We sell construction kits to schools and clubs. Teachers want a small desktop robot arm with a gripper and a wired hand control, which pupils build and program themselves.

1. Volume: 3,000 kits a year.
2. It must pick up and stack three 20 mm wooden cubes, about 6 g each. The payload is 10 g with the arm at full stretch. The gripper must open at least 30 mm.
3. It must pick a cube off the desk 140 mm from its turning axis, and turn through at least 150 degrees.
4. It stands free on a flat desk, unclamped, and must not tip with the arm level in any direction and the payload in the gripper.
5. The standing part, with its power plug but without the arm and loose leads, must fit on 180 x 180 mm.
6. Complete with batteries and hand control, but without cubes, it weighs at most 500 g.
7. It runs from a 7.4 V battery supply for 2 hours at an average of 4 W. One switch cuts all drives.
8. A stalled joint must not stop the others.
9. One hand control, at most 160 mm wide, must drive all motions at the same time.
10. The electronics must accept boards of the Arduino Uno pattern (68.6 x 53.3 mm, header rows 48.26 mm apart). They must also leave at least 12 sockets free for our modules, which have keyed three- or four-pin plugs at 2.5 mm pitch.
11. Pupils assemble it with a cross-head screwdriver and small spanners, without soldering or liquid glue.
12. We are a sheet-cutting workshop. We have no moulding tools, and nobody here to assemble arms before packing.

## Design

## What 10 g at full stretch asks

The arm needs four motions: turn, shoulder, elbow and grip. I set the upper arm at 68 mm, and the elbow to the finger gears at 59 mm. With the fingers, the tips are about 185 mm from the shoulder.

I allow 40 g for the upper arm with two servos and 40 g for forearm and claw. With the arm level, the shoulder carries (40 g x 34 mm + 40 g x 128 mm + 10 g x 185 mm) x 9.81 m/s² = 0.082 N m. The elbow carries (40 g x 60 mm + 10 g x 117 mm) x 9.81 m/s² = 0.035 N m.

The shoulder stands 81.5 mm above the desk. With the upper arm level and the forearm down, the tips reach the middle of a cube on the desk about 160 mm from the turning axis. The brief asks for 140 mm.

## Choices at the brief's limits

| Question | Chosen | Alternative | Why it loses |
|---|---|---|---|
| Structure | 3 mm plywood | 3 mm acrylic | The base plate alone goes from about 27 g to 53 g, and acrylic cracks more readily from sharp slot corners |
| Elbow drive | Servo at the elbow | Servo at the shoulder, with parallel links | Links would keep the claw level, but moving 13 g in from 63 mm saves only 0.008 N m and adds links and pivots |
| Turntable support | Disc sliding on four supports | Disc carried by the servo shaft alone | 0.082 N m over a 5.8 mm collar is 14 N at each end, and any play there is magnified at the tips |
| Gripper | Two geared fingers | One moving finger | One finger pushes the cube sideways as it closes |
| Hand control | Two two-axis sticks | Four knobs | Two hands can't turn four knobs at once |

## One servo for every joint

All four joints use a metal-geared micro servo, rated 0.1 N m and 0.18 N m at stall. The shoulder is the hardest case and uses 82 % of the rating.

The turntable has to overcome friction. With the arm stretched between two supports, their effective lever is 21 mm. The 105 g above them presses on that pair with about 3.9 N, including the pull of the shaft. At a friction coefficient of 0.3 and 30 mm radius this takes 0.035 N m. The coefficient is an assumption to be tested.

The claw servo shares its torque between two fingers 58 mm long. At its rating each tip presses with 0.1 / 2 / 0.058 = 0.9 N, enough for a 0.1 N load between soft caps.

## A turntable without a bearing

The servo hangs in a deck on four 25 mm pillars. Four plywood supports, 6.3 mm high, stand in the deck at 30 mm radius, and the 70 mm disc slides on them. The shaft centres the disc and holds it down. The horn stays 0.3 mm off the end of the spline, which leaves room for sheets of 2.9 to 3.1 mm. A centre screw with a locking patch is run down only until the play is gone.

## Arm and claw from flat plates

- **Driven side:** a horn is screwed to the outside of the left upright, and another to the left forearm cheek. The plywood clears the servo's collar by 0.7 mm.
- **Idle side:** each pivot turns on a 4 mm brass sleeve in a 4.2 mm hole. The screw is tightened on the sleeve, so it can't pinch the plate that turns there. There is 0.5 mm of room on each face.
- **Bracing:** one nylon pillar ties the upper arm plates together, and one ties the forearm cheeks. The claw deck has two tabs in each cheek.
- **Fingers:** each is two plywood layers with 2 mm spacers between them, cut in one piece with its gear. The gears have 12 pitches on 20 mm centres, module 1.67. The gap between the caps goes from about 5 mm to more than 34 mm.

## Pieces for a sheet-cutting shop

At 3,000 kits a year the laser needs no tooling and cuts all 19 plywood pieces. Every one must therefore be a flat profile. Slots for tabs are 3.25 mm wide, and tabs have 0.5 mm lead-in corners.

| Pieces | Material | Process |
|---|---|---|
| Base, deck, supports, disc, uprights | Plywood | Laser, some painted |
| Arm plates, cheeks, claw deck, finger layers, pad plate | Plywood | Laser, some painted |
| Cubes | Beech | Sawn, tumbled, painted |
| Controller, shield, converter and stick boards | FR4 | Etched, delivered soldered |
| Servos, horns, battery box, cells, sticks | Various | Bought |
| Pillars, sleeves, screws, nuts, caps, feet | Brass, nylon, steel, rubber | Bought |

## Power that survives a jam

Two protected 18650 cells of 1.3 Ah hold 2 x 3.7 V x 1.3 Ah = 9.6 Wh, or 2.4 hours at 4 W. The slide switch on their box cuts all drives.

The shield makes 5.4 V at 4 A. Four stalled servos draw 4 x 0.8 = 3.2 A. Each servo port has a resettable fuse that holds 0.5 A, so a lasting jam should open only its own port. Four ports at 0.5 A take 10.8 W, about 1.5 A from the battery before losses. The inlet fuse is 2 A.

The shield carries 16 keyed sockets. The hand control uses one.

## Leads through a turning disc

The shoulder and elbow leads drop through 9 mm holes in the disc and 26 x 8 mm slots in the deck. The slots lie under the holes at either end of the turn, so a 7.6 x 2.5 mm servo plug passes with the turret in place. The claw lead hangs in two free loops. It is 300 mm long, and I estimate that the worst pose needs 267 mm. The spare length of the extensions is tied above the shield. A flat four-core cable runs to the pad.

## Standing without a clamp

The battery and boards sit to the right of the turntable as ballast. The base is 150 x 120 mm, cut back at its front left, and stands on five rubber feet. Of the edges near the arm, the front-left one between two feet gives the battery its shortest lever. It lies 29 mm from the turning axis.

- Tipping: 8,330 g mm - 90 g x 29 mm = 5,700 g mm.
- Holding: cells and box, about 103 g x 52 mm = 5,350 g mm. The two bare boards add 22 g x 109 mm = 2,400 g mm. The base plate comes on top.
- Left and back edges: they lie 21 and 24 mm from the axis. There the arm tips with at most 6,500 g mm, and cells and box alone hold with more than 8,600 g mm.

## Order of building

1. Fit pillars and feet to the base, then the servo and supports to the deck.
2. Make up both idle pivots on the bench, where the tools reach them straight.
3. Join the uprights to the disc. Press the disc on its servo and run down the centre screw while the way from above is open.
4. Add the upper arm, the claw and the left forearm cheek.
5. Mount boards, battery box and pad, then plug in and tie the leads.

Only the feet are stuck on and only the boards are soldered, so a servo can be changed. The battery lid slides 3 mm and lifts off.

## Check against the brief

| Need | Verdict |
|---|---|
| 10 g at full stretch | Met by calculation: 0.082 N m against 0.1 N m rated |
| Opening 30 mm | Met: more than 34 mm |
| Stack three cubes | To be tested |
| Pick at 140 mm | Met: about 160 mm |
| Turn 150 degrees | Met: 180 degrees, with the arm raised over battery and boards |
| No tipping | Met by calculation, with cells fitted |
| 180 x 180 mm | Met: 155 x 160 mm over disc and power plug |
| 500 g | About 420 g estimated; to be weighed |
| 2 hours at 4 W | Met by calculation: 2.4 hours |
| One switch | Met: it breaks the battery supply to all four servos |
| Stall of one joint | Fused for each port; to be tested |
| Pad 160 mm wide, all motions | Met: 139 mm, four stick axes |
| Uno pattern, 12 sockets | Headers met, rows 48.26 mm apart; fourth mounting hole open; 15 sockets free |
| Hand tools only | Met: cross-head screws, nuts and pillars for spanners, self-adhesive feet, boards delivered soldered |
| 3,000 kits, no moulds or assembly here | Met for the processes; laser time for 57,000 pieces a year to be worked out |

Points still open:

- There is no wrist, so the claw tilts about 10 degrees between the bottom and top cube at 140 mm. The top cube must settle flat as it is released. Picked up about 157 mm out, it would arrive level; that has to be tried.
- There are no brakes, and the arm may sag when switched off. The building guide must tell pupils to lower it first.
- Software limits the angles. The only hard stops are inside the servos. Pupils' own programs can overrun the limits, so plywood stops must be added.
- I estimate that the feet resist 0.19 N m of twist, barely more than the turntable's stall torque, so a jammed arm may skid. It needs feet with more grip, or ballast from the 80 g left under the weight limit.
- One controller hole is 1.2 mm off the Uno position to make room for its screw, so a standard Uno would mount on three pillars. I have to ask the buyer whether that will do; if not, hole and pillar must move back and take a smaller screw head.
- The pad rests on its grips and a row of grounded pins, with little reserve against tipping. A rest further back must be added.

design.py (build123d, millimetres) builds the pieces and their assembly, and ends with product, the parts list, where each made piece names the folder of its shop programs. Its other words: bodies: what moves as one, the first standing still; joins: how the copies of a body hold; joints: a tree, each at 0 in the pose drawn; after: joints that move first; holds_by: the pair that keeps a setting, or hand, or load; couples: gears, screws, belts and cables; cables: drawn only; order: each copy with the way it comes from, and how far; show: about six seconds of the product at work; beside: lies by the product; in_place: wound, tied or threaded where it sits; yearly: how many are made in a year; spec: the ratings, loads, sizes and flows of such a product; drives: what moves each axis; tools: tool points with their payload. Part 1 of 2:

FILE: design.py
"""Wooden four-servo desk arm with geared claw, ESP32 controller, battery box and two-stick pad."""
from math import acos, atan2, cos, degrees, hypot, radians, sin, sqrt, tan

from build123d import *


# Sheet and fasteners
PLY, PLY_SCATTER = 3, 0.1  # the sheet is bought sanded to 2.9 to 3.1
TAB_PLAY, TAB_LEAD = 0.25, 0.5  # a slot takes the thickest sheet with its paint; a tab's corners are cut off to lead it in
M3, M2 = 3, 2
M3_HOLE, M2_HOLE = 3.2, 2.2
HEAD_D, HEAD_H = 5.4, 1
NUT_AF, NUT_H, LOCK_NUT_H = 5.5, 2.4, 4
SHORT_SCREW, MIDDLE_SCREW, LONG_SCREW, IDLER_SCREW = 8, 10, 12, 22
EAR_SCREW, CENTRE_SCREW, HORN_SCREW = 10, 4, 5
SLEEVE_D, SLEEVE_BORE, PIVOT_HOLE = 4, 3.1, 4.2  # each idle pivot turns on a brass sleeve, on which its screw is drawn tight
FLANGE_D, FLANGE_H = 7, 0.5
SPACER_D, SPACER_H = 6, 2
PILLAR_AF, PILLAR_THREAD = 4.7, 8
END_PLAY = 0.5  # by which a pivot's sleeve stands out of the plywood

# Micro servo, MG90S class; z = 0 under its ears, the output on the z axis
SERVO_L, SERVO_W, SERVO_AXIS = 22.8, 12.2, 6.1
SERVO_DOWN, SERVO_UP, COLLAR_TOP, SPLINE_TOP = 17.5, 5, 10.8, 13.8
EARS_L, EAR_T, EAR_PITCH = 32.3, 2.5, 27.8
COLLAR_D, SPLINE_D, SPLINE_TEETH = 11.6, 4.8, 21
SERVO_MID = SERVO_AXIS - SERVO_L / 2
EAR_HOLES = [(SERVO_MID + side * EAR_PITCH / 2, 0) for side in (-1, 1)]
LEAD_Z = 4.5 - SERVO_DOWN
WINDOW_PLAY = 0.3
HUB_D, HUB_HOLE, HUB_LOW = 7, 7.3, 11.3
HORN_SEAT, HORN_T, HORN_REACH = 14.5, 1.8, 17.5  # a horn with a hub 3.2 long, so that the plywood under it clears the collar
HORN_HOLES = (8.5, 13.5)
HORN_TOP = HORN_SEAT + HORN_T
CENTRE_SEAT = SPLINE_TOP + 0.8

# Base; the turntable's axis is the z axis
BASE_LEFT, BASE_RIGHT, BASE_FRONT, BASE_BACK, BASE_R = -30, 120, -90, 30, 5
BASE_WINDOW = (42, 26, 10)
SPARE_SLOT, SPARE_SLOT_AT = (10, PLY), (50.5, -85)
FOOT_D, FOOT_SOLE, FOOT_H = 8, 7, 2.2  # stick-on rubber feet, which keep the screw heads off the table
RUBBER_FEET = [(8, -82), (112, -82), (105, 24), (-17, 24), (-24, -17)]  # one at each outer corner, clear of the screws
BASE_TOP = FOOT_H + PLY
DECK, DECK_R, DECK_PITCH, DECK_PILLAR = 60, 3, 50, 25
DECK_HOLES = [(x * DECK_PITCH / 2, y * DECK_PITCH / 2) for x in (-1, 1) for y in (-1, 1)]
DECK_Z = BASE_TOP + DECK_PILLAR
LEAD_SLOT, LEAD_SLOT_AT = (26, 8), 13.5  # in the deck, under the disc's holes at either end of its turn, so that a servo plug drops straight through
SUPPORT_AT, SUPPORT_W, SUPPORT_TAB = 30, 14, 8
HORN_FLOAT = 3 * PLY_SCATTER  # the disc rests on its supports, and its horn stays so far off the spline's end: room for two sheets and the servo
SUPPORT_H = HORN_SEAT + HORN_FLOAT - EAR_T - 2 * PLY
SUPPORT_ANGLES = (45, 135, 225, 315)

# Turret
DISC_D, LEAD_HOLE, LEAD_HOLE_AT = 70, 9, 12
DISC_TOP = DECK_Z + PLY + SUPPORT_H + PLY
INSIDE = 40  # between the uprights, and between the forearm cheeks
OUTSIDE = INSIDE / 2 + PLY
UPRIGHT_W, SHOULDER_H = 21, 39
FOOT_TAB, FOOT_TAB_AT = 5, 6
T_SLOT_H, T_NUT_AT = 9.5, 3

# Upper arm and forearm
UPPER_L, UPPER_R, UPPER_OVER, UPPER_WAIST_R = 68, 11, 1, 200
UPPER_PILLAR = 35
EARS_X = HORN_SEAT - OUTSIDE
PLATE_X = EARS_X - EAR_T
CHEEK_X = PLATE_X + UPPER_PILLAR
PIVOT_SLEEVE = CHEEK_X - INSIDE / 2 + END_PLAY
FORE_L, FORE_ROOT_R, FORE_TIP_R, FORE_WAIST_R, FORE_PILLAR_AT = 69, 10.5, 9.5, 230, 74

# Claw
CLAW_DECK_AT, CLAW_DECK_TILT = (54, 4.3), 5
CLAW_DECK_BACK, CLAW_DECK_FRONT, DECK_TAB, DECK_TAB_AT = 18, -17, 8, 7.5
DRIVE_AT, GEAR_CENTRES, GEAR_SKEW = (9.5, -5), 20, 4
TEETH, PRESSURE_ANGLE, BACKLASH, TIP_R, ROOT_R = 12, 20, 0.25, 11.6, 8
DRIVE_PHASE = 9
IDLER_AT = (DRIVE_AT[0] - GEAR_CENTRES * cos(radians(GEAR_SKEW)), DRIVE_AT[1] + GEAR_CENTRES * sin(radians(GEAR_SKEW)))
FINGER_W, ACCESS_HOLE = 6, 3.4
FINGER_RUNS = [(22, 0), (16, 20), (15, 72), (12, 41)]  # length, and angle toward the other finger
KNUCKLES = (8.6, 11)
CAP_D, CAP_MOUTH, CAP_GRIP, CAP_L, CAP_END = 12, 13.2, 0.4, 13.5, 2
FINGER_Z = HORN_SEAT - EAR_T - 2 * PLY  # above the claw deck
FINGER_H = 2 * PLY + SPACER_H
IDLER_SLEEVE = FINGER_H + END_PLAY

# Battery box for two 18650 cells
BOX_L, BOX_W, BOX_H, BOX_WALL, BOX_SEAM, BOX_END = 92, 41, 22.5, 1.2, 12.5, 2.2
BOX_AT, BOX_PILLAR = (60.5, -60), 15
BOX_HOLES = [(x, y) for x in (-25, 15) for y in (-11, 11)]
BOX_FIXED = BOX_HOLES[1:]  # the front left hole stays empty
CATCH_W, CATCH_H, TONGUE_W = 13, 3.6, 9
CATCH_BAR, BAR_Z, TONGUE_T = 0.8, BOX_H - 1.7, 1  # the lid's tongue passes under this bar of the end wall
HOOK_W, HOOK_Y, HOOK_Z, LID_SLIDE = 5, 14, 18.3, 3
CELL_D, CELL_L, CELL_Y, SPRING_L, CONTACT_T = 18.4, 68, 9.5, 5, 0.4  # protected cells
CELL_RIB, BOX_BOSS, SUNK_HEAD, SUNK_RIM = 1.1, 0.8, 5.5, 0.4
CONTACT_W, LID_GAP, BARB = 11, 0.15, 0.5
CELL_SADDLES, LID_RIBS = (-32, 20), (-15, 20)
CELL_Z = BOX_WALL + CELL_RIB + CELL_D / 2
BAY_START = BOX_END - BOX_L / 2
BAY_END = BAY_START + CELL_L + SPRING_L + 2 * CONTACT_T
SWITCH_Y, SWITCH_Z, SWITCH_THROW, KNOB_W, BOX_LEAD_Y, BOX_PORT_Z = 8.5, 9.5, 3.5, 3.3, -15, 11
CONTACTS = [(BAY_START, 0, 2 * CELL_Y + CONTACT_W), (BAY_END, CELL_Y, CONTACT_W), (BAY_END, -CELL_Y, CONTACT_W)]

# Controller and shield: Arduino Uno R3 outline, holes and header rows
PCB, PITCH, PIN, PIN_GRIP, PIN_HOLE = 1.6, 2.54, 0.64, 0.62, 1
UNO_L, UNO_W, UNO_AT, UNO_PILLAR = 68.6, 53.3, (63, 35), 15
CONTROLLER_L = 70  # longer than the Uno, to carry the antenna
UNO_HOLES = [(14, 2.54), (14, 50.8), (66, 7.6), (66, 35.6)]  # the second is 1.2 off the Uno's, to give its screw room
UNO_ROWS = {"power": (27.94, 2.54, 8), "analog": (50.8, 2.54, 6), "high": (18.8, 50.8, 10), "low": (45.72, 50.8, 8)}
SOCKET_H, HEADER_H, HEADER_PIN, TAIL = 8.5, 2.5, 6, 2.8
SHIELD_Z = PCB + SOCKET_H + HEADER_H
JACK_AT, JACK_L, JACK_W, JACK_H, JACK_AXIS = (11.9, 10), 14.4, 9, 10.8, 6.3  # 5.5 x 2.1 barrel socket
JACK_PINS = [(0, 0, 1, 3), (-6, 0, 1, 3), (-3, -4.7, 3, 1)]
XH_PITCH, XH_H, XH_FRONT, XH_BACK, XH_WALL, XH_HOLE = 2.5, 7, 3.4, 2.35, 0.75, 0.95  # JST XH
XH_LYING = Plane((0, 2.2, 3.75), x_dir=(-1, 0, 0), z_dir=(0, 1, 0)).location  # the housing of a side-entry socket, from its pins
XH_FIRST, XH_STEP = 63, 8
XH3_AT = [(XH_FIRST - k * XH_STEP, y) for y, count in ((13.5, 5), (26.5, 6)) for k in range(count)]
XH4_AT = [(XH_FIRST - k * XH_STEP, 40.5) for k in range(5)]
SERVO_PORTS = [(7 + k * 3, 40.5) for k in range(4)]
PLUG_L, BARREL_PLUG_L = 14, 33
TIE_D, TIE_W, TIE_T = 11, 2.5, 1

# Pad
PAD_CORNERS = [(0, 31, 30), (38, 48, 25), (66, 8, 92), (70, -32, 45), (61, -59, 11), (42, -39, 42), (27, -11, 35), (0, -10, 53)]  # x, y, radius
PAD_WINDOW, PAD_WINDOW_AT = (8, 16), (18.5, 23)
MODULE_W, MODULE_PITCH, MODULE_R = 24, 16, 2
STICK_BOARD_AT, STICK_BOARD_IN, STICK_BOARD_OUT = 24.5, 13.5, 33.5
STICK_X, STICK_HEADER_X = 20.5, -3.6
STICK_BODY, STICK_BODY_H, STICK_PIVOT, KNOB_TOP, KNOB_D, SKIRT_D = 16, 11.5, 6.5, 25.5, 20, 26
# The fourteen legs of an Alps RKJXV stick with push switch, and their holes
STICK_PINS = {"pot x": [(8.73, k * 2.5) for k in (-1, 0, 1)], "pot y": [(k * 2.5, -8.73) for k in (-1, 0, 1)],
              "switch": [(x, y) for x in (-10.25, -5.75) for y in (-3.25, 3.25)], "frame": [(x, y) for x in (-5, 5) for y in (-6.33, 6.33)]}
STICK_DRILLS = {"pot x": PIN_HOLE, "pot y": PIN_HOLE, "switch": 1.2, "frame": 1.5}
CONVERTER_AT, CONVERTER_PILLAR, CONVERTER_BACK, CONVERTER_FRONT = 13.5, UNO_PILLAR, 15, -34
SPARE_ROWS = [-31.5 + k * PITCH for k in range(3)]
JUMPER_AT = (7, -12.5)
BUS_SOCKET_Y = 6

# Cubes
CUBE, CUBE_EDGE = 20, 0.5

YAW, LIFT, BEND, OPEN = -32, 17.5, 61, 42
PAD_AT = (164.5, -111.5)
CUBES = [(-85.5, -141, -28), (-85.5, -140, -28), (-85.5, -140, -16)]

UP = (Align.CENTER, Align.CENTER, Align.MIN)
DOWN = (Align.CENTER, Align.CENTER, Align.MAX)


def polar(r, angle):
    return r * cos(radians(angle)), r * sin(radians(angle))


def row(count, pitch=PITCH):
    return [(k - (count - 1) / 2) * pitch for k in range(count)]


# ---------------------------------------------------------------- sketches

def servo_seat():
    """Window and ear holes of a servo whose output is at the origin."""
    with BuildSketch() as seat:
        with Locations((SERVO_MID, 0)):
            Rectangle(SERVO_L + WINDOW_PLAY, SERVO_W + WINDOW_PLAY)
        with Locations(*EAR_HOLES):
            Circle(M2_HOLE / 2)
    return seat.sketch


def horn_seat(screws=HORN_HOLES, screw_hole=M2_HOLE):
    """Holes for a horn's hub and its two screws."""
    with BuildSketch() as seat:
        Circle(HUB_HOLE / 2)
        with Locations(*[(x, 0) for x in screws]):
            Circle(screw_hole / 2)
    return seat.sketch


def waisted_link(x0, r0, x1, r1, waist_r):
    """Two round ends joined by hollow arcs that run into them."""
    along = ((waist_r + r0) ** 2 - (waist_r + r1) ** 2 + (x1 - x0) ** 2) / (2 * (x1 - x0))
    centre = Vector(x0 + along, sqrt((waist_r + r0) ** 2 - along ** 2))
    a, b = [Vector(x, 0) + (centre - Vector(x, 0)).normalized() * r for x, r in ((x0, r0), (x1, r1))]
    with BuildSketch() as link:
        with BuildLine():
            ThreePointArc((a.X, -a.Y), (x0 - r0, 0), a)
            ThreePointArc(a, (centre.X, centre.Y - waist_r), b)
            ThreePointArc(b, (x1 + r1, 0), (b.X, -b.Y))
            ThreePointArc((b.X, -b.Y), (centre.X, waist_r - centre.Y), (a.X, -a.Y))
        make_face()
    return link.sketch


def gear(phase):
    """Involute teeth, left out where the finger leaves along +x."""
    pitch_r = GEAR_CENTRES / 2
    base_r = pitch_r * cos(radians(PRESSURE_ANGLE))

    def half(r):
        involute = [tan(a) - a for a in (radians(PRESSURE_ANGLE), acos(base_r / r))]
        return 90 / TEETH + degrees(involute[0] - involute[1] - BACKLASH / 4 / pitch_r)

    flank = [(r, half(r)) for r in (base_r, (base_r + TIP_R) / 2, TIP_R)]
    with BuildSketch() as tooth:
        with BuildLine():
            for side in (-1, 1):
                Line(polar(ROOT_R - 1, side * flank[0][1]), polar(base_r, side * flank[0][1]))
                ThreePointArc(*[polar(r, side * a) for r, a in flank])
            for r, a in ((ROOT_R - 1, flank[0][1]), flank[-1]):
                Line(polar(r, -a), polar(r, a))
        make_face()
    with BuildSketch() as wheel:
        Circle(ROOT_R)
        for k in range(TEETH):
            if 22 < (angle := (phase + k * 360 / TEETH) % 360) < 338:
                add(tooth.sketch, rotation=angle)
    return wheel.sketch


def finger_line(hand):
    """Axis, two knuckles, knee and tip; hand is the side of +x to which the finger curls."""
    points = [Vector(0, 0)]
    for length, angle in FINGER_RUNS:
        points.append(points[-1] + Vector(polar(length, hand * angle)))
    return points


def finger_outline(hand, phase):
    points = finger_line(hand)
    with BuildSketch() as finger:
        add(gear(phase))
        for start, (length, angle) in zip(points, FINGER_RUNS):
            with Locations(Location(start, hand * angle)):
                Rectangle(length, FINGER_W, align=(Align.MIN, Align.CENTER))
        for point, d in zip(points[1:], (*KNUCKLES, FINGER_W)):
            with Locations(point):
                Circle(d / 2)
        with Locations(*points[1:3]):
            Circle(M3_HOLE / 2, mode=Mode.SUBTRACT)
    return finger.sketch


def upright_outline():
    """The shoulder's axis is at the origin; two tabs and a T-slot at the foot."""
    with BuildSketch() as upright:
        Circle(UPRIGHT_W / 2)
        Rectangle(UPRIGHT_W, SHOULDER_H, align=(Align.CENTER, Align.MAX))
        with Locations((-FOOT_TAB_AT, -SHOULDER_H), (FOOT_TAB_AT, -SHOULDER_H)):
            Rectangle(FOOT_TAB, PLY, align=(Align.CENTER, Align.MAX))
        chamfer(upright.vertices().group_by(Axis.Y)[0], TAB_LEAD)
        with Locations((0, -SHOULDER_H)):
            Rectangle(M3_HOLE, T_SLOT_H, align=(Align.CENTER, Align.MIN), mode=Mode.SUBTRACT)
        with Locations((0, T_NUT_AT - SHOULDER_H)):
            Rectangle(NUT_AF + TAB_PLAY, NUT_H + TAB_PLAY, align=(Align.CENTER, Align.MIN), mode=Mode.SUBTRACT)
    return upright.sketch


def upper_arm_outline():
    with BuildSketch() as link:
        add(waisted_link(-UPPER_OVER, UPPER_R, UPPER_L + UPPER_OVER, UPPER_R, UPPER_WAIST_R))
        with Locations((UPPER_L / 2, 0)):
            Circle(M3_HOLE / 2, mode=Mode.SUBTRACT)
    return link.sketch


def forearm_outline():
    with BuildSketch() as link:
        add(waisted_link(0, FORE_ROOT_R, FORE_L, FORE_TIP_R, FORE_WAIST_R))
        with Locations((FORE_PILLAR_AT, 0)):
            Circle(M3_HOLE / 2, mode=Mode.SUBTRACT)
        with Locations(Location(CLAW_DECK_AT, CLAW_DECK_TILT)):
            with Locations((-DECK_TAB_AT, 0), (DECK_TAB_AT, 0)):
                Rectangle(DECK_TAB + TAB_PLAY, PLY + TAB_PLAY, mode=Mode.SUBTRACT)
    return link.sketch


# ---------------------------------------------------------------- plywood

def box_point(x, y):
    return BOX_AT[0] + x, BOX_AT[1] + y


def uno_point(x, y):
    return UNO_AT[0] + y, UNO_AT[1] - x


def make_base_plate():
    with BuildPart() as plate:
        with BuildSketch() as outline:
            Polygon((0, BASE_FRONT), (BASE_RIGHT, BASE_FRONT), (BASE_RIGHT, BASE_BACK), (BASE_LEFT, BASE_BACK),
                    (BASE_LEFT, -DECK / 2), (0, -DECK / 2), align=None)
            fillet(outline.vertices().sort_by_distance((0, -DECK / 2))[1:], BASE_R)
            RectangleRounded(*BASE_WINDOW, mode=Mode.SUBTRACT)
            with Locations(SPARE_SLOT_AT):
                Rectangle(*SPARE_SLOT, mode=Mode.SUBTRACT)
            with Locations(*DECK_HOLES, *[box_point(*p) for p in BOX_HOLES], *[uno_point(*p) for p in UNO_HOLES]):
                Circle(M3_HOLE / 2, mode=Mode.SUBTRACT)
        extrude(amount=PLY)
    return plate.part


def make_turntable_deck():
    with BuildPart() as deck:
        with BuildSketch():
            RectangleRounded(DECK, DECK, DECK_R)
            add(servo_seat(), rotation=180, mode=Mode.SUBTRACT)
            with Locations(*DECK_HOLES):
                Circle(M3_HOLE / 2, mode=Mode.SUBTRACT)
            with PolarLocations(SUPPORT_AT, len(SUPPORT_ANGLES), SUPPORT_ANGLES[0]):
                Rectangle(PLY + TAB_PLAY, SUPPORT_TAB + TAB_PLAY, mode=Mode.SUBTRACT)
            with GridLocations(0, 2 * LEAD_SLOT_AT, 1, 2):
                RectangleRounded(*LEAD_SLOT, DECK_R, mode=Mode.SUBTRACT)
        extrude(amount=PLY)
    return deck.part


def make_disc_support():
    """Stands in a slot of the deck; the disc slides on its crown, which takes the arm's weight and tilting moment."""
    with BuildPart() as support:
        with BuildSketch() as outline:
            Rectangle(SUPPORT_W, SUPPORT_H, align=(Align.CENTER, Align.MIN))
            fillet(outline.vertices().group_by(Axis.Y)[-1], 4)
            Rectangle(SUPPORT_TAB, PLY, align=(Align.CENTER, Align.MAX))
            chamfer(outline.vertices().group_by(Axis.Y)[0], TAB_LEAD)
        extrude(amount=PLY)
    return support.part


def make_turntable_disc():
    with BuildPart() as disc:
        with BuildSketch():
            Circle(DISC_D / 2)
            add(horn_seat((-HORN_HOLES[1], HORN_HOLES[1])), rotation=90, mode=Mode.SUBTRACT)
            with GridLocations(2 * LEAD_HOLE_AT, 0, 2, 1):
                Circle(LEAD_HOLE / 2, mode=Mode.SUBTRACT)
            with GridLocations(INSIDE + PLY, 0, 2, 1):
                Circle(M3_HOLE / 2, mode=Mode.SUBTRACT)
            with GridLocations(INSIDE + PLY, 2 * FOOT_TAB_AT, 2, 2):
                Rectangle(PLY + TAB_PLAY, FOOT_TAB + TAB_PLAY, mode=Mode.SUBTRACT)
        extrude(amount=PLY)
    return disc.part


def make_left_upright():
    with BuildPart() as upright:
        with BuildSketch():
            add(upright_outline())
            add(horn_seat(), rotation=-90, mode=Mode.SUBTRACT)
        extrude(amount=PLY)
    return upright.part


def make_right_upright():
    with BuildPart() as upright:
        with BuildSketch():
            add(upright_outline())
            Circle(PIVOT_HOLE / 2, mode=Mode.SUBTRACT)
        extrude(amount=PLY)
    return upright.part


def make_servo_plate():
    with BuildPart() as plate:
        with BuildSketch():
            add(upper_arm_outline())
            add(servo_seat(), rotation=180, mode=Mode.SUBTRACT)
            with Locations((UPPER_L, 0)):
                add(servo_seat(), mode=Mode.SUBTRACT)
        extrude(amount=PLY)
    return plate.part


def make_upper_arm_cheek():
    with BuildPart() as cheek:
        with BuildSketch():
            add(upper_arm_outline())
            with Locations((0, 0), (UPPER_L, 0)):
                Circle(M3_HOLE / 2, mode=Mode.SUBTRACT)
        extrude(amount=PLY)
    return cheek.part


def make_left_forearm_cheek():
    with BuildPart() as cheek:
        with BuildSketch():
            add(forearm_outline())
            add(horn_seat(), mode=Mode.SUBTRACT)
        extrude(amount=PLY)
    return cheek.part


def make_right_forearm_cheek():
    with BuildPart() as cheek:
        with BuildSketch():
            add(forearm_outline())
            Circle(PIVOT_HOLE / 2, mode=Mode.SUBTRACT)
        extrude(amount=PLY)
    return cheek.part


def make_claw_deck():
    with BuildPart() as deck:
        with BuildSketch() as outline:
            with Locations((0, CLAW_DECK_FRONT)):
                Rectangle(INSIDE, CLAW_DECK_BACK - CLAW_DECK_FRONT, align=(Align.CENTER, Align.MIN))
            with GridLocations(0, 2 * DECK_TAB_AT, 1, 2):
                Rectangle(2 * OUTSIDE, DECK_TAB)
            chamfer([corner for corner in outline.vertices() if abs(corner.X) > OUTSIDE - TAB_LEAD], TAB_LEAD)
            with Locations(DRIVE_AT):
                add(servo_seat(), rotation=-90, mode=Mode.SUBTRACT)
            with Locations(IDLER_AT):
                Circle(M3_HOLE / 2, mode=Mode.SUBTRACT)
        extrude(amount=PLY)
    return deck.part


def make_lower_drive_finger():
    with BuildPart() as finger:
        with BuildSketch():
            add(finger_outline(-1, DRIVE_PHASE))
            add(horn_seat(), mode=Mode.SUBTRACT)
        extrude(amount=PLY)
    return finger.part


def make_upper_drive_finger():
    with BuildPart() as finger:
        with BuildSketch():
            add(finger_outline(-1, DRIVE_PHASE))
            add(horn_seat(screw_hole=ACCESS_HOLE), mode=Mode.SUBTRACT)
        extrude(amount=PLY)
    return finger.part


def make_idler_finger():
    with BuildPart() as finger:
        with BuildSketch():
            add(finger_outline(1, 180 / TEETH - DRIVE_PHASE))
            Circle(PIVOT_HOLE / 2, mode=Mode.SUBTRACT)
        extrude(amount=PLY)
    return finger.part


def pad_outline():
    corners = PAD_CORNERS[::-1] + [(-x, y, r) for x, y, r in PAD_CORNERS[1:-1]]
    with BuildSketch() as outline:
        Polygon(*[(x, y) for x, y, _ in corners], align=None)
        for x, y, r in corners:
            fillet(outline.vertices().sort_by_distance((x, y))[0], r)
    return outline.sketch


def make_pad_plate():
    with BuildPart() as plate:
        with BuildSketch():
            add(pad_outline())
            with Locations(*[(side * PAD_WINDOW_AT[0], PAD_WINDOW_AT[1]) for side in (-1, 1)]):
                Rectangle(*PAD_WINDOW, mode=Mode.SUBTRACT)
            with GridLocations(2 * STICK_BOARD_AT, MODULE_PITCH, 2, 2):
                Circle(M3_HOLE / 2, mode=Mode.SUBTRACT)
            with Locations(*[(x, CONVERTER_AT) for x in row(2, MODULE_PITCH)]):
                Circle(M3_HOLE / 2, mode=Mode.SUBTRACT)
        extrude(amount=PLY)
    return plate.part


def make_cube():
    with BuildPart() as cube:
        Box(CUBE, CUBE, CUBE, align=UP)
        fillet(cube.edges(), CUBE_EDGE)
    return cube.part


# ---------------------------------------------------------------- circuit boards

def uno_pins():
    return [(x + k * PITCH, y) for x, y, count in UNO_ROWS.values() for k in range(count)]


def make_controller_board():
    with BuildPart() as board:
        with BuildSketch() as outline:
            Rectangle(CONTROLLER_L, UNO_W, align=(Align.MIN, Align.MIN))
            fillet(outline.vertices(), MODULE_R)
            with Locations(*UNO_HOLES):
                Circle(M3_HOLE / 2, mode=Mode.SUBTRACT)
            with Locations(*uno_pins()):
                Circle(PIN_HOLE / 2, mode=Mode.SUBTRACT)
            for x, y, w, h in JACK_PINS:
                with Locations((JACK_AT[0] + x, JACK_AT[1] + y)):
                    SlotOverall(max(w, h), min(w, h), rotation=90 * (h > w), mode=Mode.SUBTRACT)
        extrude(amount=PCB)
    return board.part


def make_shield_board():
    with BuildPart() as board:
        with BuildSketch() as outline:
            Rectangle(UNO_L, UNO_W, align=(Align.MIN, Align.MIN))
            fillet(outline.vertices(), 1)
            with Locations(*uno_pins(), *[(x, y + k) for x, y in SERVO_PORTS for k in row(3)]):
                Circle(PIN_HOLE / 2, mode=Mode.SUBTRACT)
            with Locations(*[(x, y + k) for places, count in ((XH3_AT, 3), (XH4_AT, 4)) for x, y in places for k in row(count, XH_PITCH)]):
                Circle(XH_HOLE / 2, mode=Mode.SUBTRACT)
        extrude(amount=PCB)
    return board.part


def make_stick_board():
    with BuildPart() as board:
        with BuildSketch():
            with Locations((-STICK_BOARD_IN, 0)):
                RectangleRounded(STICK_BOARD_IN + STICK_BOARD_OUT, MODULE_W, MODULE_R, align=(Align.MIN, Align.CENTER))
            with GridLocations(0, MODULE_PITCH, 1, 2):
                Circle(M3_HOLE / 2, mode=Mode.SUBTRACT)
            with Locations(*[(STICK_HEADER_X, y) for y in row(5)]):
                Circle(PIN_HOLE / 2, mode=Mode.SUBTRACT)
            for name, pins in STICK_PINS.items():
                with Locations(*[(STICK_X + x, y) for x, y in pins]):
                    Circle(STICK_DRILLS[name] / 2, mode=Mode.SUBTRACT)
        extrude(amount=PCB)
    return board.part


def make_converter_board():
    with BuildPart() as board:
        with BuildSketch():
            with Locations((0, CONVERTER_FRONT)):
                RectangleRounded(MODULE_W, CONVERTER_BACK - CONVERTER_FRONT, MODULE_R, align=(Align.CENTER, Align.MIN))
            with GridLocations(MODULE_PITCH, 0, 2, 1):
                Circle(M3_HOLE / 2, mode=Mode.SUBTRACT)
            with Locations(*[(x, y) for x in row(3) for y in SPARE_ROWS], *[(side * JUMPER_AT[0], JUMPER_AT[1] + y) for side in (-1, 1) for y in row(5)]):
                Circle(PIN_HOLE / 2, mode=Mode.SUBTRACT)
            with Locations(*[(x, BUS_SOCKET_Y) for x in row(4, XH_PITCH)]):
                Circle(XH_HOLE / 2, mode=Mode.SUBTRACT)
        extrude(amount=PCB)
    return board.part


# ---------------------------------------------------------------- servos (bought)

def spline_section(grow=0.0):
    with BuildSketch() as spline:
        Polygon(*[polar(SPLINE_D / 2 + grow - 0.25 * (k % 2), k * 180 / SPLINE_TEETH) for k in range(2 * SPLINE_TEETH)], align=None)
    return spline.sketch


def make_servo_case():
    with BuildPart() as case:
        with BuildSketch(Plane.XY.offset(-SERVO_DOWN)):
            with Locations((SERVO_MID, 0)):
                RectangleRounded(SERVO_L, SERVO_W, 0.8)
        extrude(amount=SERVO_DOWN + SERVO_UP)
        with BuildSketch(Plane.XY.offset(7.5 - SERVO_DOWN), Plane.XY.offset(-3)):  # seams of floor, middle and gear cover
            with Locations((SERVO_MID, 0)):
                Rectangle(SERVO_L + 1, SERVO_W + 1)
                RectangleRounded(SERVO_L - 0.4, SERVO_W - 0.4, 0.6, mode=Mode.SUBTRACT)
        extrude(amount=0.25, mode=Mode.SUBTRACT)
        with BuildSketch():
            with Locations((SERVO_MID, 0)):
                RectangleRounded(EARS_L, SERVO_W, 1)
                with GridLocations(EARS_L, 0, 2, 1):
                    Rectangle(EARS_L - EAR_PITCH, 1.1, mode=Mode.SUBTRACT)
            with Locations(*EAR_HOLES):
                Circle(M2_HOLE / 2, mode=Mode.SUBTRACT)
        extrude(amount=EAR_T)
        with BuildSketch(Plane.XY.offset(SERVO_UP)):  # raised lid over the first gear stages
            with Locations((SERVO_MID - 3.5, 0)):
                RectangleRounded(SERVO_L - 9, SERVO_W - 2, 1)
        extrude(amount=1.5)
        with BuildSketch(Plane.XY.offset(SERVO_UP)):  # collar, and the cover of the gear beside it
            Circle(COLLAR_D / 2)
            with Locations((-6.5, 0)):
                Circle(2.7)
        extrude(amount=COLLAR_TOP - SERVO_UP)
        with Locations((-13, 0, SERVO_UP)):  # boss of a gear pin
            Cylinder(1.3, 2, align=UP)
        with Locations((0, 0, COLLAR_TOP)):
            Hole(SPLINE_D / 2 + 0.03, SERVO_UP)
        with Locations((SERVO_AXIS, 0, LEAD_Z)):  # the lead's outlet
            Box(2, 4.4, 1.8, mode=Mode.SUBTRACT)
        with Locations((SERVO_MID, 0, -SERVO_DOWN)):  # the four case screws
            with GridLocations(SERVO_L - 3.2, SERVO_W - 3.2, 2, 2):
                Cylinder(1.2, 0.8, align=UP, mode=Mode.SUBTRACT)
                Cylinder(1, 0.8, align=UP)
                Box(1.3, 0.3, 0.5, align=UP, mode=Mode.SUBTRACT)
                Box(0.3, 1.3, 0.5, align=UP, mode=Mode.SUBTRACT)
    return case.part


def make_servo_output():
    with BuildPart() as output:
        with Locations((0, 0, HUB_LOW)):
            Cylinder(SPLINE_D / 2, SERVO_UP + HUB_LOW - COLLAR_TOP, align=DOWN)
        with BuildSketch(Plane.XY.offset(HUB_LOW)):
            add(spline_section())
        extrude(amount=SPLINE_TOP - HUB_LOW)
        with Locations((0, 0, SPLINE_TOP)):
            Hole(M2 / 2, CENTRE_SCREW + 1)
    return output.part


def make_horn(arms):
    with BuildPart() as horn:
        with Locations((0, 0, HUB_LOW)):
            Cylinder(HUB_D / 2, HORN_TOP - HUB_LOW, align=UP)
        with BuildSketch(Plane.XY.offset(HORN_SEAT)):
            with PolarLocations(0, arms):
                Polygon((0, -3), (HORN_REACH - 2, -2), (HORN_REACH - 2, 2), (0, 3), align=None)
            with PolarLocations(HORN_REACH - 2, arms):
                Circle(2)
            for r in (6, HORN_HOLES[0], 11, HORN_HOLES[1], 15.7):
                with PolarLocations(r, arms):
                    Circle(0.75, mode=Mode.SUBTRACT)
        extrude(amount=HORN_T)
        with BuildSketch(Plane.XY.offset(HUB_LOW)):
            add(spline_section())
        extrude(amount=SPLINE_TOP - HUB_LOW, mode=Mode.SUBTRACT)
        with Locations((0, 0, HORN_TOP)):
            CounterBoreHole(M2_HOLE / 2, 2.3, HORN_TOP - CENTRE_SEAT)
    return horn.part


# ---------------------------------------------------------------- fasteners (bought)

def make_screw(d, length, head_d, head_h):
    """Cross-recessed screw; the head bears on z = 0."""
    with BuildPart() as screw:
        Cylinder(head_d / 2, head_h, align=UP)
        fillet(screw.edges().sort_by(Axis.Z)[-1], head_h / 2)
        Cylinder(d / 2, length, align=DOWN)
        with Locations(*[Location((0, 0, head_h), turn) for turn in (0, 90)]):
            Box(0.55 * head_d, 0.13 * head_d, 0.75 * head_h, align=DOWN, mode=Mode.SUBTRACT)
    return screw.part


def make_sunk_screw():
    """The top of its head is at z = 0."""
    with BuildPart() as screw:
        Cylinder(SUNK_HEAD / 2, SUNK_RIM, align=DOWN)
        with Locations((0, 0, -SUNK_RIM)):
            Cone(M3 / 2, SUNK_HEAD / 2, (SUNK_HEAD - M3) / 2, align=DOWN)
        Cylinder(M3 / 2, SHORT_SCREW, align=DOWN)
        with PolarLocations(0, 2, 0, 180):
            Box(3, 0.7, 1, align=DOWN, mode=Mode.SUBTRACT)
    return screw.part


def make_nut(d, across_flats, height, ring=0.0):
    with BuildPart() as nut:
        Cylinder(0.58 * across_flats, height, align=UP)
        chamfer(nut.edges().filter_by(GeomType.CIRCLE), 0.06 * across_flats)
        with BuildSketch():
            RegularPolygon(across_flats / 2, 6, major_radius=False)
        extrude(amount=height, mode=Mode.INTERSECT)
        if ring:
            with Locations((0, 0, height)):
                Cone(0.47 * across_flats, 0.4 * across_flats, ring, align=UP)
        Hole(d / 2)
    return nut.part


def make_spacer():
    with BuildPart() as spacer:
        Cylinder(SPACER_D / 2, SPACER_H, align=UP)
        Hole(M3_HOLE / 2)
    return spacer.part


def make_sleeve(length, flanged=False):
    with BuildPart() as sleeve:
        Cylinder(SLEEVE_D / 2, length, align=UP)
        chamfer(sleeve.edges().sort_by(Axis.Z)[-1], 0.1)
        if flanged:
            Cylinder(FLANGE_D / 2, FLANGE_H, align=UP)
        Hole(SLEEVE_BORE / 2)
    return sleeve.part


def make_rubber_foot():
    """Its adhesive face is at z = 0."""
    with BuildPart() as foot:
        Cone(FOOT_SOLE / 2, FOOT_D / 2, FOOT_H, align=DOWN)
        fillet(foot.edges().sort_by(Axis.Z)[0], 0.7)
    return foot.part


def pillar_thread(length):
    return length if length <= 2 * PILLAR_THREAD else PILLAR_THREAD


def make_pillar(length, across_flats=PILLAR_AF):
    with BuildPart() as pillar:
        with BuildSketch():
            RegularPolygon(across_flats / 2, 6, major_radius=False)
        extrude(amount=length)
        with Locations((0, 0, 0), (0, 0, length - pillar_thread(length))):
            Cylinder(M3 / 2, pillar_thread(length), align=UP, mode=Mode.SUBTRACT)
    return pillar.part


def make_finger_cap():
    """Its mouth is at z = 0; the round bore of 8 is drawn stretched over the finger's tip"""
    with BuildPart() as cap:
        with BuildSketch(Plane.XZ):
            with BuildLine():
                Polyline((CAP_MOUTH / 2, 0), (0, 0), (0, CAP_L), (CAP_D / 2, CAP_L), (CAP_D / 2, CAP_L / 2))
                TangentArc((CAP_D / 2, CAP_L / 2), (CAP_MOUTH / 2, 0), tangent=(0, -1))
            make_face()
        revolve(axis=Axis.Z)
        fillet(cap.edges().filter_by(GeomType.CIRCLE).sort_by(Axis.Z)[-1], 0.8)
        Box(FINGER_H - CAP_GRIP, FINGER_W - CAP_GRIP, CAP_L - CAP_END, align=UP, mode=Mode.SUBTRACT)
    return cap.part


# ---------------------------------------------------------------- battery box (bought)

def box_shell():
    with BuildPart() as shell:
        Box(BOX_L, BOX_W, BOX_H, align=UP)
        fillet(shell.edges().filter_by(Axis.X).group_by(Axis.Z)[-1], 2)
        fillet(shell.faces().filter_by(Axis.X).edges(), 0.6)
        with Locations((0, 0, BOX_WALL)):
            Box(BOX_L - 2 * BOX_END, BOX_W - 2 * BOX_WALL, BOX_H - 2 * BOX_WALL, align=UP, mode=Mode.SUBTRACT)
    return shell.part


def lid_room(gap):
    """All above the seam but the left end wall."""
    with BuildPart() as room:
        with Locations((BAY_START + gap, 0, BOX_SEAM)):
            Box(BOX_L, BOX_W + 2, BOX_H, align=(Align.MIN, Align.CENTER, Align.MIN))
    return room.part


def make_box_case():
    with BuildPart() as case:
        add(box_shell())
        add(lid_room(0), mode=Mode.SUBTRACT)
        with Locations((BAY_END + BOX_WALL / 2, 0, BOX_WALL)):  # wall between cells and switch
            Box(BOX_WALL, BOX_W - 2 * BOX_WALL - 0.2, BOX_H - 2 * BOX_WALL - 0.2, align=UP)
        with Locations(*[(x, 0, BOX_WALL) for x in CELL_SADDLES]):  # saddles that hold the cells above the screw heads
            Box(BOX_WALL, BOX_W - 2 * BOX_WALL, CELL_RIB + CELL_D / 4, align=UP)
        with Locations(*[Location((x, y, CELL_Z), (0, 90, 0)) for x in CELL_SADDLES for y in (-CELL_Y, CELL_Y)]):
            Cylinder(CELL_D / 2 + 0.02, 2 * BOX_WALL, mode=Mode.SUBTRACT)
        with Locations(*BOX_HOLES):
            Cylinder(3.5, BOX_BOSS, align=DOWN)
        with Locations(*[(x, y, BOX_WALL - SUNK_RIM) for x, y in BOX_HOLES]):
            CounterSinkHole(M3_HOLE / 2, SUNK_HEAD / 2 + 0.05, BOX_WALL + BOX_BOSS, 90)
        for x, y, width in CONTACTS:  # slots into which the contacts are pressed
            with Locations((x, y, BOX_WALL)):
                Box(2, width + 2, CELL_Z, align=UP)
            with Locations(Location((x, y, CELL_Z), 0 if x == BAY_START else 180)):
                Box(CONTACT_T, width - 0.04, CONTACT_W, align=(Align.MIN, Align.CENTER, Align.CENTER), mode=Mode.SUBTRACT)
                Box(2, width - 1.6, CONTACT_W - 1, align=(Align.MIN, Align.CENTER, Align.CENTER), mode=Mode.SUBTRACT)
        with Locations((BAY_START, 0, BAR_Z + CATCH_BAR)):  # the catch's notch, over its bar and outside it
            Box(2 * BOX_END, CATCH_W, CATCH_H, align=UP, mode=Mode.SUBTRACT)
        with Locations((BAY_START - CATCH_BAR, 0, BOX_H - CATCH_H)):
            Box(BOX_END, CATCH_W, CATCH_H, align=(Align.MAX, Align.CENTER, Align.MIN), mode=Mode.SUBTRACT)
            Box(BOX_END, TONGUE_W + 2 * LID_GAP, BAR_Z + CATCH_H - BOX_H, align=UP, mode=Mode.SUBTRACT)
        with Locations(*[(BAY_END, y, HOOK_Z - LID_GAP) for y in row(2, 2 * HOOK_Y)]):  # windows for the lid's hooks
            Box(3 * BOX_WALL, HOOK_W + 2 * LID_GAP, BOX_WALL + 2 * LID_GAP, align=UP, mode=Mode.SUBTRACT)
        with Locations((BOX_L / 2 - BOX_END, SWITCH_Y, SWITCH_Z)):  # the switch's body, the slider's track and the knob's slot
            Box(6, 12, 6, align=(Align.MAX, Align.CENTER, Align.CENTER))
            Box(BOX_END, KNOB_W + SWITCH_THROW + 2, KNOB_W + 1.2, align=(Align.MAX, Align.CENTER, Align.CENTER), mode=Mode.SUBTRACT)
            Box(2 * BOX_END, KNOB_W + SWITCH_THROW, KNOB_W + 0.2, mode=Mode.SUBTRACT)
        with Locations(*[(BAY_END, y, BOX_PORT_Z) for y in (-CELL_Y, CELL_Y)]):  # ways for the contacts' wires
            Box(3 * BOX_WALL, 3, 2.6, mode=Mode.SUBTRACT)
        with Locations((BOX_L / 2, BOX_LEAD_Y, BOX_PORT_Z)):  # the lead's notch, which the lid closes
            Box(3 * BOX_END, 4.4, 2 * (BOX_SEAM - BOX_PORT_Z), mode=Mode.SUBTRACT)
    return case.part


def make_box_lid():
    """A thumb on the grip bows the roof down, which frees the barb; the lid then slides to the right, out of its hooks, and lifts off."""
    with BuildPart() as lid:
        add(box_shell())
        add(lid_room(LID_GAP), mode=Mode.INTERSECT)
        with BuildSketch(Plane.XZ):  # the tongue, whose barb leads in at 29 degrees
            root, foot, roof = BOX_END + LID_GAP, BOX_END - CATCH_BAR - LID_GAP, BOX_H - BAR_Z
            with Locations((-BOX_L / 2, BAR_Z - LID_GAP)):
                Polygon((0, -TONGUE_T), (root + BOX_WALL, -TONGUE_T), (root + BOX_WALL, roof), (root, roof), (root, 0), (foot, 0), (0.9, BARB), (0, 0), align=None)
        extrude(amount=TONGUE_W / 2, both=True)
        with Locations(*[(BAY_END, y, HOOK_Z) for y in row(2, 2 * HOOK_Y)]):  # two hooks hold the far end down
            Box(2 * BOX_WALL + LID_GAP, HOOK_W, BOX_WALL, align=(Align.MIN, Align.CENTER, Align.MIN))
            with Locations((BOX_WALL + LID_GAP, 0, 0)):
                Box(BOX_WALL, HOOK_W, BOX_H - BOX_WALL - HOOK_Z, align=(Align.MIN, Align.CENTER, Align.MIN))
        with Locations(*[(x, 0, CELL_Z + CELL_D / 2 + 0.1) for x in LID_RIBS]):  # ribs over the cells, well behind the thumb
            Box(BOX_WALL, BOX_W - 2 * BOX_WALL, BOX_WALL, align=UP)
        for k, length in enumerate((8, 6, 4, 2)):  # thumb grip
            with Locations((BAY_START + 6 + 2.2 * k, 0, BOX_H)):
                Box(0.7, length, 0.6, mode=Mode.SUBTRACT)
    return lid.part


def make_switch_knob():
    with BuildPart() as knob:
        Box(BOX_END + 0.6, KNOB_W, KNOB_W, align=(Align.MIN, Align.CENTER, Align.CENTER))
        Box(BOX_END - 0.1, KNOB_W + 1.8, KNOB_W + 1, align=(Align.MAX, Align.CENTER, Align.CENTER))
    return knob.part


def make_cell():
    with BuildPart() as cell:
        Cylinder(CELL_D / 2, CELL_L - 1.2, align=UP)
        chamfer(cell.edges().filter_by(GeomType.CIRCLE), 0.4)
        Cylinder(3.3, CELL_L, align=UP)
    return cell.part


def make_contact(width, spring_at=None):
    """A plated plate on z = 0, with a conical spring for a cell's minus end, 10 long when free and drawn as it sits."""
    with BuildPart() as contact:
        Box(CONTACT_W, width, CONTACT_T, align=UP)
        if spring_at is not None:
            with Locations((0, spring_at, CONTACT_T)):
                Cone(4.5, 2.5, SPRING_L, align=UP)
                Cone(3.9, 1.9, SPRING_L, align=UP, mode=Mode.SUBTRACT)
    return contact.part


# ---------------------------------------------------------------- connectors and sticks (bought); z = 0 on the board

def make_pin_socket(count):
    with BuildPart() as socket:
        Box(count * PITCH, PITCH, SOCKET_H, align=UP)
        with Locations(*[(x, 0, 0) for x in row(count)]):
            Box(PIN, PIN, TAIL, align=DOWN)
        with Locations(*[(x, 0, SOCKET_H) for x in row(count)]):
            Box(PIN_GRIP, PIN_GRIP, HEADER_PIN + 0.5, align=DOWN, mode=Mode.SUBTRACT)
    return socket.part


def make_pin_header(count):
    with BuildPart() as header:
        Box(count * PITCH, PITCH, HEADER_H, align=UP)
        with Locations(*[(x, 0, -TAIL) for x in row(count)]):
            Box(PIN, PIN, TAIL + HEADER_H + HEADER_PIN, align=UP)
    return header.part


def make_angled_header():
    """Five pins along y that point to +x."""
    with BuildPart() as header:
        with Locations((1.5, 0, 0)):
            Box(HEADER_H, 5 * PITCH, PITCH, align=(Align.MIN, Align.CENTER, Align.MIN))
        with Locations(*[(-PIN / 2, y, (PITCH + PIN) / 2) for y in row(5)]):
            Box(PIN, PIN, TAIL + (PITCH + PIN) / 2, align=(Align.MIN, Align.CENTER, Align.MAX))
            Box(1.5 + HEADER_H + HEADER_PIN, PIN, PIN, align=(Align.MIN, Align.CENTER, Align.MAX))
    return header.part


def make_jumper_plug(count, male=False, latches=1):
    """Crimp housing at 2.54 pitch: its mouth is at z = 0, the wires leave at the top."""
    with BuildPart() as plug:
        Box(count * PITCH, PITCH, PLUG_L, align=UP)
        with Locations(*[(x, 0, 0) for x in row(count)]):
            if male:
                Box(PIN, PIN, HEADER_PIN, align=DOWN)
            else:
                Box(PIN_GRIP, PIN_GRIP, HEADER_PIN + 0.5, align=UP, mode=Mode.SUBTRACT)
        with Locations(*[(x, latches * PITCH / 2, 7.5) for x in row(count)]):  # latches of the contacts
            Box(1.4, 0.6, 3, align=UP, mode=Mode.SUBTRACT)
    return plug.part


def xh_housing(count):
    """Pins along x; the keyed wall is on +y."""
    width = (count + 1) * XH_PITCH - 0.1
    with BuildPart() as housing:
        with Locations((0, (XH_BACK - XH_FRONT) / 2, 0)):
            Box(width, XH_FRONT + XH_BACK, XH_H, align=UP)
            with Locations((0, 0, 1.5)):
                Box(width - 2 * XH_WALL, XH_FRONT + XH_BACK - 2 * XH_WALL, XH_H, align=UP, mode=Mode.SUBTRACT)
        with Locations(*[(x, XH_BACK, 3) for x in row(2, (count - 1) * XH_PITCH)]):
            Box(1.3, 3 * XH_WALL, XH_H, align=UP, mode=Mode.SUBTRACT)
    return housing.part


def make_xh_socket(count):
    with BuildPart() as socket:
        add(xh_housing(count))
        with Locations(*[(x, 0, -TAIL) for x in row(count, XH_PITCH)]):
            Box(PIN, PIN, TAIL + XH_H - 1, align=UP)
    return socket.part


def make_bus_socket():
    """JST S4B-XH-A: four bent pins along x, the mouth toward +y."""
    _, floor, height = XH_LYING.position
    with BuildPart() as socket:
        with Locations(XH_LYING):
            add(xh_housing(4))
        with Locations(*[(x, -PIN / 2, height + PIN / 2) for x in row(4, XH_PITCH)]):
            Box(PIN, PIN, TAIL + height + PIN / 2, align=(Align.CENTER, Align.MIN, Align.MAX))
            Box(PIN, floor + XH_H - 1, PIN, align=(Align.CENTER, Align.MIN, Align.MAX))
        with Locations(*[(x, -floor, 0) for x in row(2, 4.5 * XH_PITCH)]):  # runners
            Box(1.1, 2 * floor + XH_H, 1, align=(Align.CENTER, Align.MIN, Align.MIN))
    return socket.part


def make_xh_plug():
    """Four ways, drawn as it sits in its socket."""
    width = 5 * XH_PITCH - 0.1
    with BuildPart() as plug:
        with Locations((0, (XH_BACK - XH_FRONT) / 2, 1.5)):
            Box(width - 2 * XH_WALL - 0.1, XH_FRONT + XH_BACK - 2 * XH_WALL - 0.1, XH_H, align=UP)
        with Locations((0, (XH_BACK - XH_FRONT) / 2, XH_H + 0.7)):
            Box(width, XH_FRONT + XH_BACK - 1, 0.8, align=UP)
        with Locations(*[(x, XH_BACK - XH_WALL, 3.2) for x in row(2, 3 * XH_PITCH)]):
            Box(1, 1.2, 4.6, align=UP)
        with Locations(*[(x, 0, 1.5) for x in row(4, XH_PITCH)]):
            Box(PIN_GRIP, PIN_GRIP, XH_H - 2, align=UP, mode=Mode.SUBTRACT)
    return plug.part


def make_barrel_socket():
    """Its centre pin's tag is at the origin, the mouth at -x."""
    mouth = Plane.YZ.offset(0.7 - JACK_L)
    with BuildPart() as jack:
        with BuildSketch(mouth):
            Rectangle(JACK_W, JACK_AXIS, align=(Align.CENTER, Align.MIN))
            with Locations((0, JACK_AXIS)):
                Circle(JACK_W / 2 - 0.3)
        extrude(amount=JACK_L)
        with BuildSketch(mouth):
            Rectangle(JACK_W, JACK_H, align=(Align.CENTER, Align.MIN))
        extrude(amount=3.5)
        with BuildSketch(mouth):
            with Locations((0, JACK_AXIS)):
                Circle(2.8)
                Circle(1.05, mode=Mode.SUBTRACT)
        extrude(amount=9, mode=Mode.SUBTRACT)
        for x, y, w, h in JACK_PINS:
            with Locations((x, y, 2)):
                Box(w - 0.5 - (w > h) * 0.3, h - 0.5 - (h > w) * 0.3, TAIL + 2, align=DOWN)
    return jack.part


def make_barrel_plug():
    """5.5 x 2.1; z = 0 at the socket's mouth, the lead leaves at the top."""
    with BuildPart() as plug:
        with BuildSketch(Plane.XZ):
            Polygon((0, 0), (1.04, 0), (1.04, -9), (2.75, -9), (2.75, 1), (4.8, 1), (4.8, 17), (3.8, 20), (2.5, BARREL_PLUG_L), (0, BARREL_PLUG_L), align=None)
            with Locations(*[(4.4 - 0.3 * k, 21.5 + 3 * k) for k in range(4)]):  # bend relief
                Rectangle(2.6, 1, mode=Mode.SUBTRACT)
        revolve(axis=Axis.Z)
    return plug.part


def make_stick_body():
    with BuildPart() as body:
        Box(STICK_BODY, STICK_BODY, STICK_BODY_H, align=UP)
        chamfer(body.edges().filter_by(Axis.Z), 1)
        with Locations(*[Rot(0, 0, turn) * Pos(STICK_BODY / 2, 0, 0) for turn in (0, -90)]):  # potentiometers
            Box(3.2, 9.5, 10, align=(Align.MIN, Align.CENTER, Align.MIN))
        with Locations((-STICK_BODY / 2, 0, 0)):  # push switch
            Box(4.5, 8, 6, align=(Align.MAX, Align.CENTER, Align.MIN))
        for name, pins in STICK_PINS.items():  # flat stamped legs
            with Locations(*pins):
                Box(STICK_DRILLS[name] - 0.3, 0.4, TAIL, align=DOWN)
        with Locations((0, 0, STICK_PIVOT)):
            Sphere(4.05, mode=Mode.SUBTRACT)
            Cone(2.6, 5.5, STICK_BODY_H - STICK_PIVOT, align=UP, mode=Mode.SUBTRACT)
    return body.part


def make_stick_knob():
    """Lever and cap; the pivot is at the origin."""
    top, shell = KNOB_TOP - STICK_PIVOT, SKIRT_D / 2 + 1.5
    with BuildPart() as knob:
        with BuildSketch(Plane.XZ):
            with BuildLine():
                inner, outer = [[polar(r, angle) for angle in (26, 50, end)] for r, end in ((shell - 1, 81.5), (shell, 70))]
                ThreePointArc((0, -4), (4, 0), polar(4, 60))
                Line(polar(4, 60), inner[2])
                ThreePointArc(*inner)
                Line(inner[0], outer[0])
                ThreePointArc(*outer)
                Polyline(outer[2], (outer[2][0], top - 4), (KNOB_D / 2, top - 3.2), (KNOB_D / 2, top - 1.5))
                ThreePointArc((KNOB_D / 2, top - 1.5), (KNOB_D / 4, top - 0.37), (0, top))
                Line((0, top), (0, -4))
            make_face()
        revolve(axis=Axis.Z)
    return knob.part

def make_cable_tie():
    with BuildPart() as tie:
        Cylinder(TIE_D / 2 + TIE_T, TIE_W)
        with Locations((TIE_D / 2, 0, 0)):
            Box(4, 4.5, 4.5, align=(Align.MIN, Align.CENTER, Align.CENTER))
        Cylinder(TIE_D / 2, 2 * TIE_W, mode=Mode.SUBTRACT)
    return tie.part


# ---------------------------------------------------------------- frames of the links

def side(x):
    """A plate across a link, from x to the left; its own x runs along the link, its y is up."""
    return Plane((x, 0, 0), x_dir=(0, -1, 0), z_dir=(-1, 0, 0)).location


FLIP = Rot(180, 0, 0)
BASE = Pos(0, 0, BASE_TOP)
TURRET = Pos(0, 0, DISC_TOP) * Rot(0, 0, YAW)
SHOULDER = TURRET * Pos(0, 0, SHOULDER_H)
UPPER = SHOULDER * Rot(-LIFT, 0, 0)
FORE = UPPER * Pos(0, -UPPER_L, 0) * Rot(BEND, 0, 0)
CLAW = FORE * Pos(0, -CLAW_DECK_AT[0], CLAW_DECK_AT[1]) * Rot(-CLAW_DECK_TILT, 0, 0) * Pos(0, 0, PLY / 2)
DRIVE = CLAW * Pos(*DRIVE_AT, FINGER_Z) * Rot(0, 0, OPEN - 90 - GEAR_SKEW)
IDLER = CLAW * Pos(*IDLER_AT, FINGER_Z) * Rot(0, 0, -OPEN - 90 - GEAR_SKEW)

SERVOS = [Pos(0, 0, DECK_Z - EAR_T) * Rot(0, 0, 180), UPPER * side(EARS_X) * Rot(0, 0, 180),
          UPPER * side(EARS_X) * Pos(UPPER_L, 0, 0), CLAW * Pos(*DRIVE_AT, -PLY - EAR_T) * Rot(0, 0, -90)]
HORNS = [TURRET * Pos(0, 0, -HORN_SEAT) * Rot(0, 0, 90), SHOULDER * side(EARS_X) * Rot(0, 0, -90),
         FORE * side(EARS_X), DRIVE * Pos(0, 0, PLY - HORN_SEAT)]
OUTPUTS = [HORNS[0] * Pos(0, 0, -HORN_FLOAT), *HORNS[1:]]
FINGERS = [(DRIVE, finger_line(-1), -1), (IDLER, finger_line(1), 1)]
PIVOTS = [UPPER * side(CHEEK_X + PLY) * Pos(s, 0, 0) for s in (0, UPPER_L)]
FEET = [TURRET * Pos(x, 0, 0) for x in row(2, INSIDE + PLY)]

BOX = Pos(*BOX_AT, BASE_TOP + BOX_PILLAR + BOX_BOSS)
SWITCH = BOX * Pos(BOX_L / 2 - BOX_END - 0.05, SWITCH_Y + SWITCH_THROW / 2, SWITCH_Z)
UNO = Pos(*UNO_AT, BASE_TOP + UNO_PILLAR) * Rot(0, 0, -90)
SHIELD = UNO * Pos(0, 0, SHIELD_Z)
ROWS = {name: Pos(x + (count - 1) * PITCH / 2, y, 0) for name, (x, y, count) in UNO_ROWS.items()}
XH3 = [SHIELD * Pos(x, y, PCB) * Rot(0, 0, 90) for x, y in XH3_AT]
XH4 = [SHIELD * Pos(x, y, PCB) * Rot(0, 0, 90) for x, y in XH4_AT]
PORTS = [SHIELD * Pos(x, y, PCB) * Rot(0, 0, 90) for x, y in SERVO_PORTS]
POWER_PLUG = UNO * Pos(JACK_AT[0] + 0.7 - JACK_L, JACK_AT[1], PCB + JACK_AXIS) * Rot(0, -90, 0)

# The pad lies loose beside the base, on its two grips and the converter's front row of spare pins, which are all ground; it is counted with the frame
GRIP_Y = pad_outline().bounding_box().min.Y
PAD_TILT = degrees(atan2(CONVERTER_PILLAR + PCB + HEADER_H + HEADER_PIN, CONVERTER_AT + SPARE_ROWS[0] - PIN / 2 - GRIP_Y))
PAD = Pos(*PAD_AT, 0) * Pos(0, 0, PLY * cos(radians(PAD_TILT)) - GRIP_Y * sin(radians(PAD_TILT))) * Rot(PAD_TILT, 0, 0)
STICKS = [PAD * Rot(0, 0, turn) * Pos(STICK_BOARD_AT, 0, SPACER_H) for turn in (180, 0)]
STICK_HOLES = [stick * Pos(0, y, 0) for stick in STICKS for y in row(2, MODULE_PITCH)]
CONVERTER = PAD * Pos(0, CONVERTER_AT, -PLY - CONVERTER_PILLAR) * Rot(0, 180, 0)
CONVERTER_HOLES = [CONVERTER * Pos(x, 0, 0) for x in row(2, MODULE_PITCH)]
ANGLED = [*[stick * Pos(STICK_HEADER_X, 0, PCB) * Rot(0, 0, 180) for stick in STICKS],
          *[CONVERTER * Pos(0, JUMPER_AT[1], PCB) * Rot(0, 0, turn) * Pos(JUMPER_AT[0], 0, 0) for turn in (0, 180)]]
JUMPERS = [header * Plane((1.5 + HEADER_H, 0, PITCH / 2), x_dir=(0, 1, 0), z_dir=(1, 0, 0)).location for header in ANGLED]
BUS_SOCKET = CONVERTER * Pos(0, BUS_SOCKET_Y, PCB)
BUS_PLUGS = [XH4[2], BUS_SOCKET * XH_LYING]

# Feet of the pillars on the base
DECK_FEET = [Pos(x, y, BASE_TOP) for x, y in DECK_HOLES]
BOX_FEET = [Pos(*box_point(*p), BASE_TOP) for p in BOX_FIXED]
UNO_FEET = [Pos(*uno_point(*p), BASE_TOP) for p in UNO_HOLES]

# Inline plugs between the servo leads and their extensions, and the tie round the spare length
INLINE = [BASE * Plane(at, x_dir=Vector(way).cross(Vector(flat)), z_dir=way).location for at, way, flat in (
    ((85, -8, 50), (10, -4, 1), (0, -2, 3)), ((82, 4, 50), (10, -4, 0), (0, 2, 3)),
    ((86, 7, 57.5), (10, -7, 0), (0, 0, 1)), ((81.5, -1.5, 58.5), (10, -7, -0.5), (0, 0, 1)))]
TIE = BASE * Plane((103.5, -13, 56), x_dir=(1, 2, 0), z_dir=(2, -1, 0)).location

if __name__ == "__main__":
    servo_case, servo_output, horn = make_servo_case(), make_servo_output(), make_horn(1)
    screw, middle_screw, long_screw = [make_screw(M3, length, HEAD_D, HEAD_H) for length in (SHORT_SCREW, MIDDLE_SCREW, LONG_SCREW)]
    ear_screw, centre_screw = make_screw(M2, EAR_SCREW, 4, 1.6), make_screw(M2, CENTRE_SCREW, 4, 1.6)
    horn_screw = make_screw(M2, HORN_SCREW, 3.8, 1.4)
    nut, lock_nut, ear_nut = make_nut(M3, NUT_AF, NUT_H), make_nut(M3, NUT_AF, NUT_H, LOCK_NUT_H - NUT_H), make_nut(M2, 4, 1.6)
    pivot_sleeve, spacer, rubber_foot = make_sleeve(PIVOT_SLEEVE, flanged=True), make_spacer(), make_rubber_foot()
    deck_pillar, board_pillar = make_pillar(DECK_PILLAR), make_pillar(UNO_PILLAR)
    support, idler_finger, cap, cube, cell = make_disc_support(), make_idler_finger(), make_finger_cap(), make_cube(), make_cell()
    socket8, header8, header3, angled_header = make_pin_socket(8), make_pin_header(8), make_pin_header(3), make_angled_header()
    xh3, xh4, xh_plug = make_xh_socket(3), make_xh_socket(4), make_xh_plug()
    plug3, plug3_male, plug5 = make_jumper_plug(3), make_jumper_plug(3, male=True), make_jumper_plug(5, latches=-1)
    stick_board, stick_body, stick_knob = make_stick_board(), make_stick_body(), make_stick_knob()

    assembly = Compound(children=[
        Pos(0, 0, FOOT_H) * make_base_plate(),  # Base plate-1
        *[Pos(x, y, FOOT_H) * rubber_foot for x, y in RUBBER_FEET],  # Rubber foot
        *[foot * deck_pillar for foot in DECK_FEET],  # Deck pillar
        *[foot * board_pillar for foot in BOX_FEET + UNO_FEET],  # Board pillar
        *[foot * Pos(0, 0, -PLY) * FLIP * screw for foot in DECK_FEET + BOX_FEET + UNO_FEET],  # Screw M3x8
        Pos(0, 0, DECK_Z) * make_turntable_deck(),  # Turntable deck-1
        *[foot * Pos(0, 0, DECK_PILLAR + PLY) * screw for foot in DECK_FEET],  # Screw M3x8
        *[Rot(0, 0, a) * Pos(SUPPORT_AT - PLY / 2, 0, DECK_Z + PLY) * Plane.YZ.location * support for a in SUPPORT_ANGLES],  # Disc support

        *[servo * servo_case for servo in SERVOS],  # Servo case
        *[place * servo_output for place in OUTPUTS],  # Servo output
        *[servo * Pos(*hole, EAR_T + PLY) * ear_screw for servo in SERVOS for hole in EAR_HOLES],  # Ear screw
        *[servo * Pos(*hole, 0) * FLIP * Rot(0, 0, 90) * ear_nut for servo in SERVOS for hole in EAR_HOLES],  # Ear nut
        HORNS[0] * make_horn(2),  # Double horn-1
        *[place * horn for place in HORNS[1:]],  # Single horn
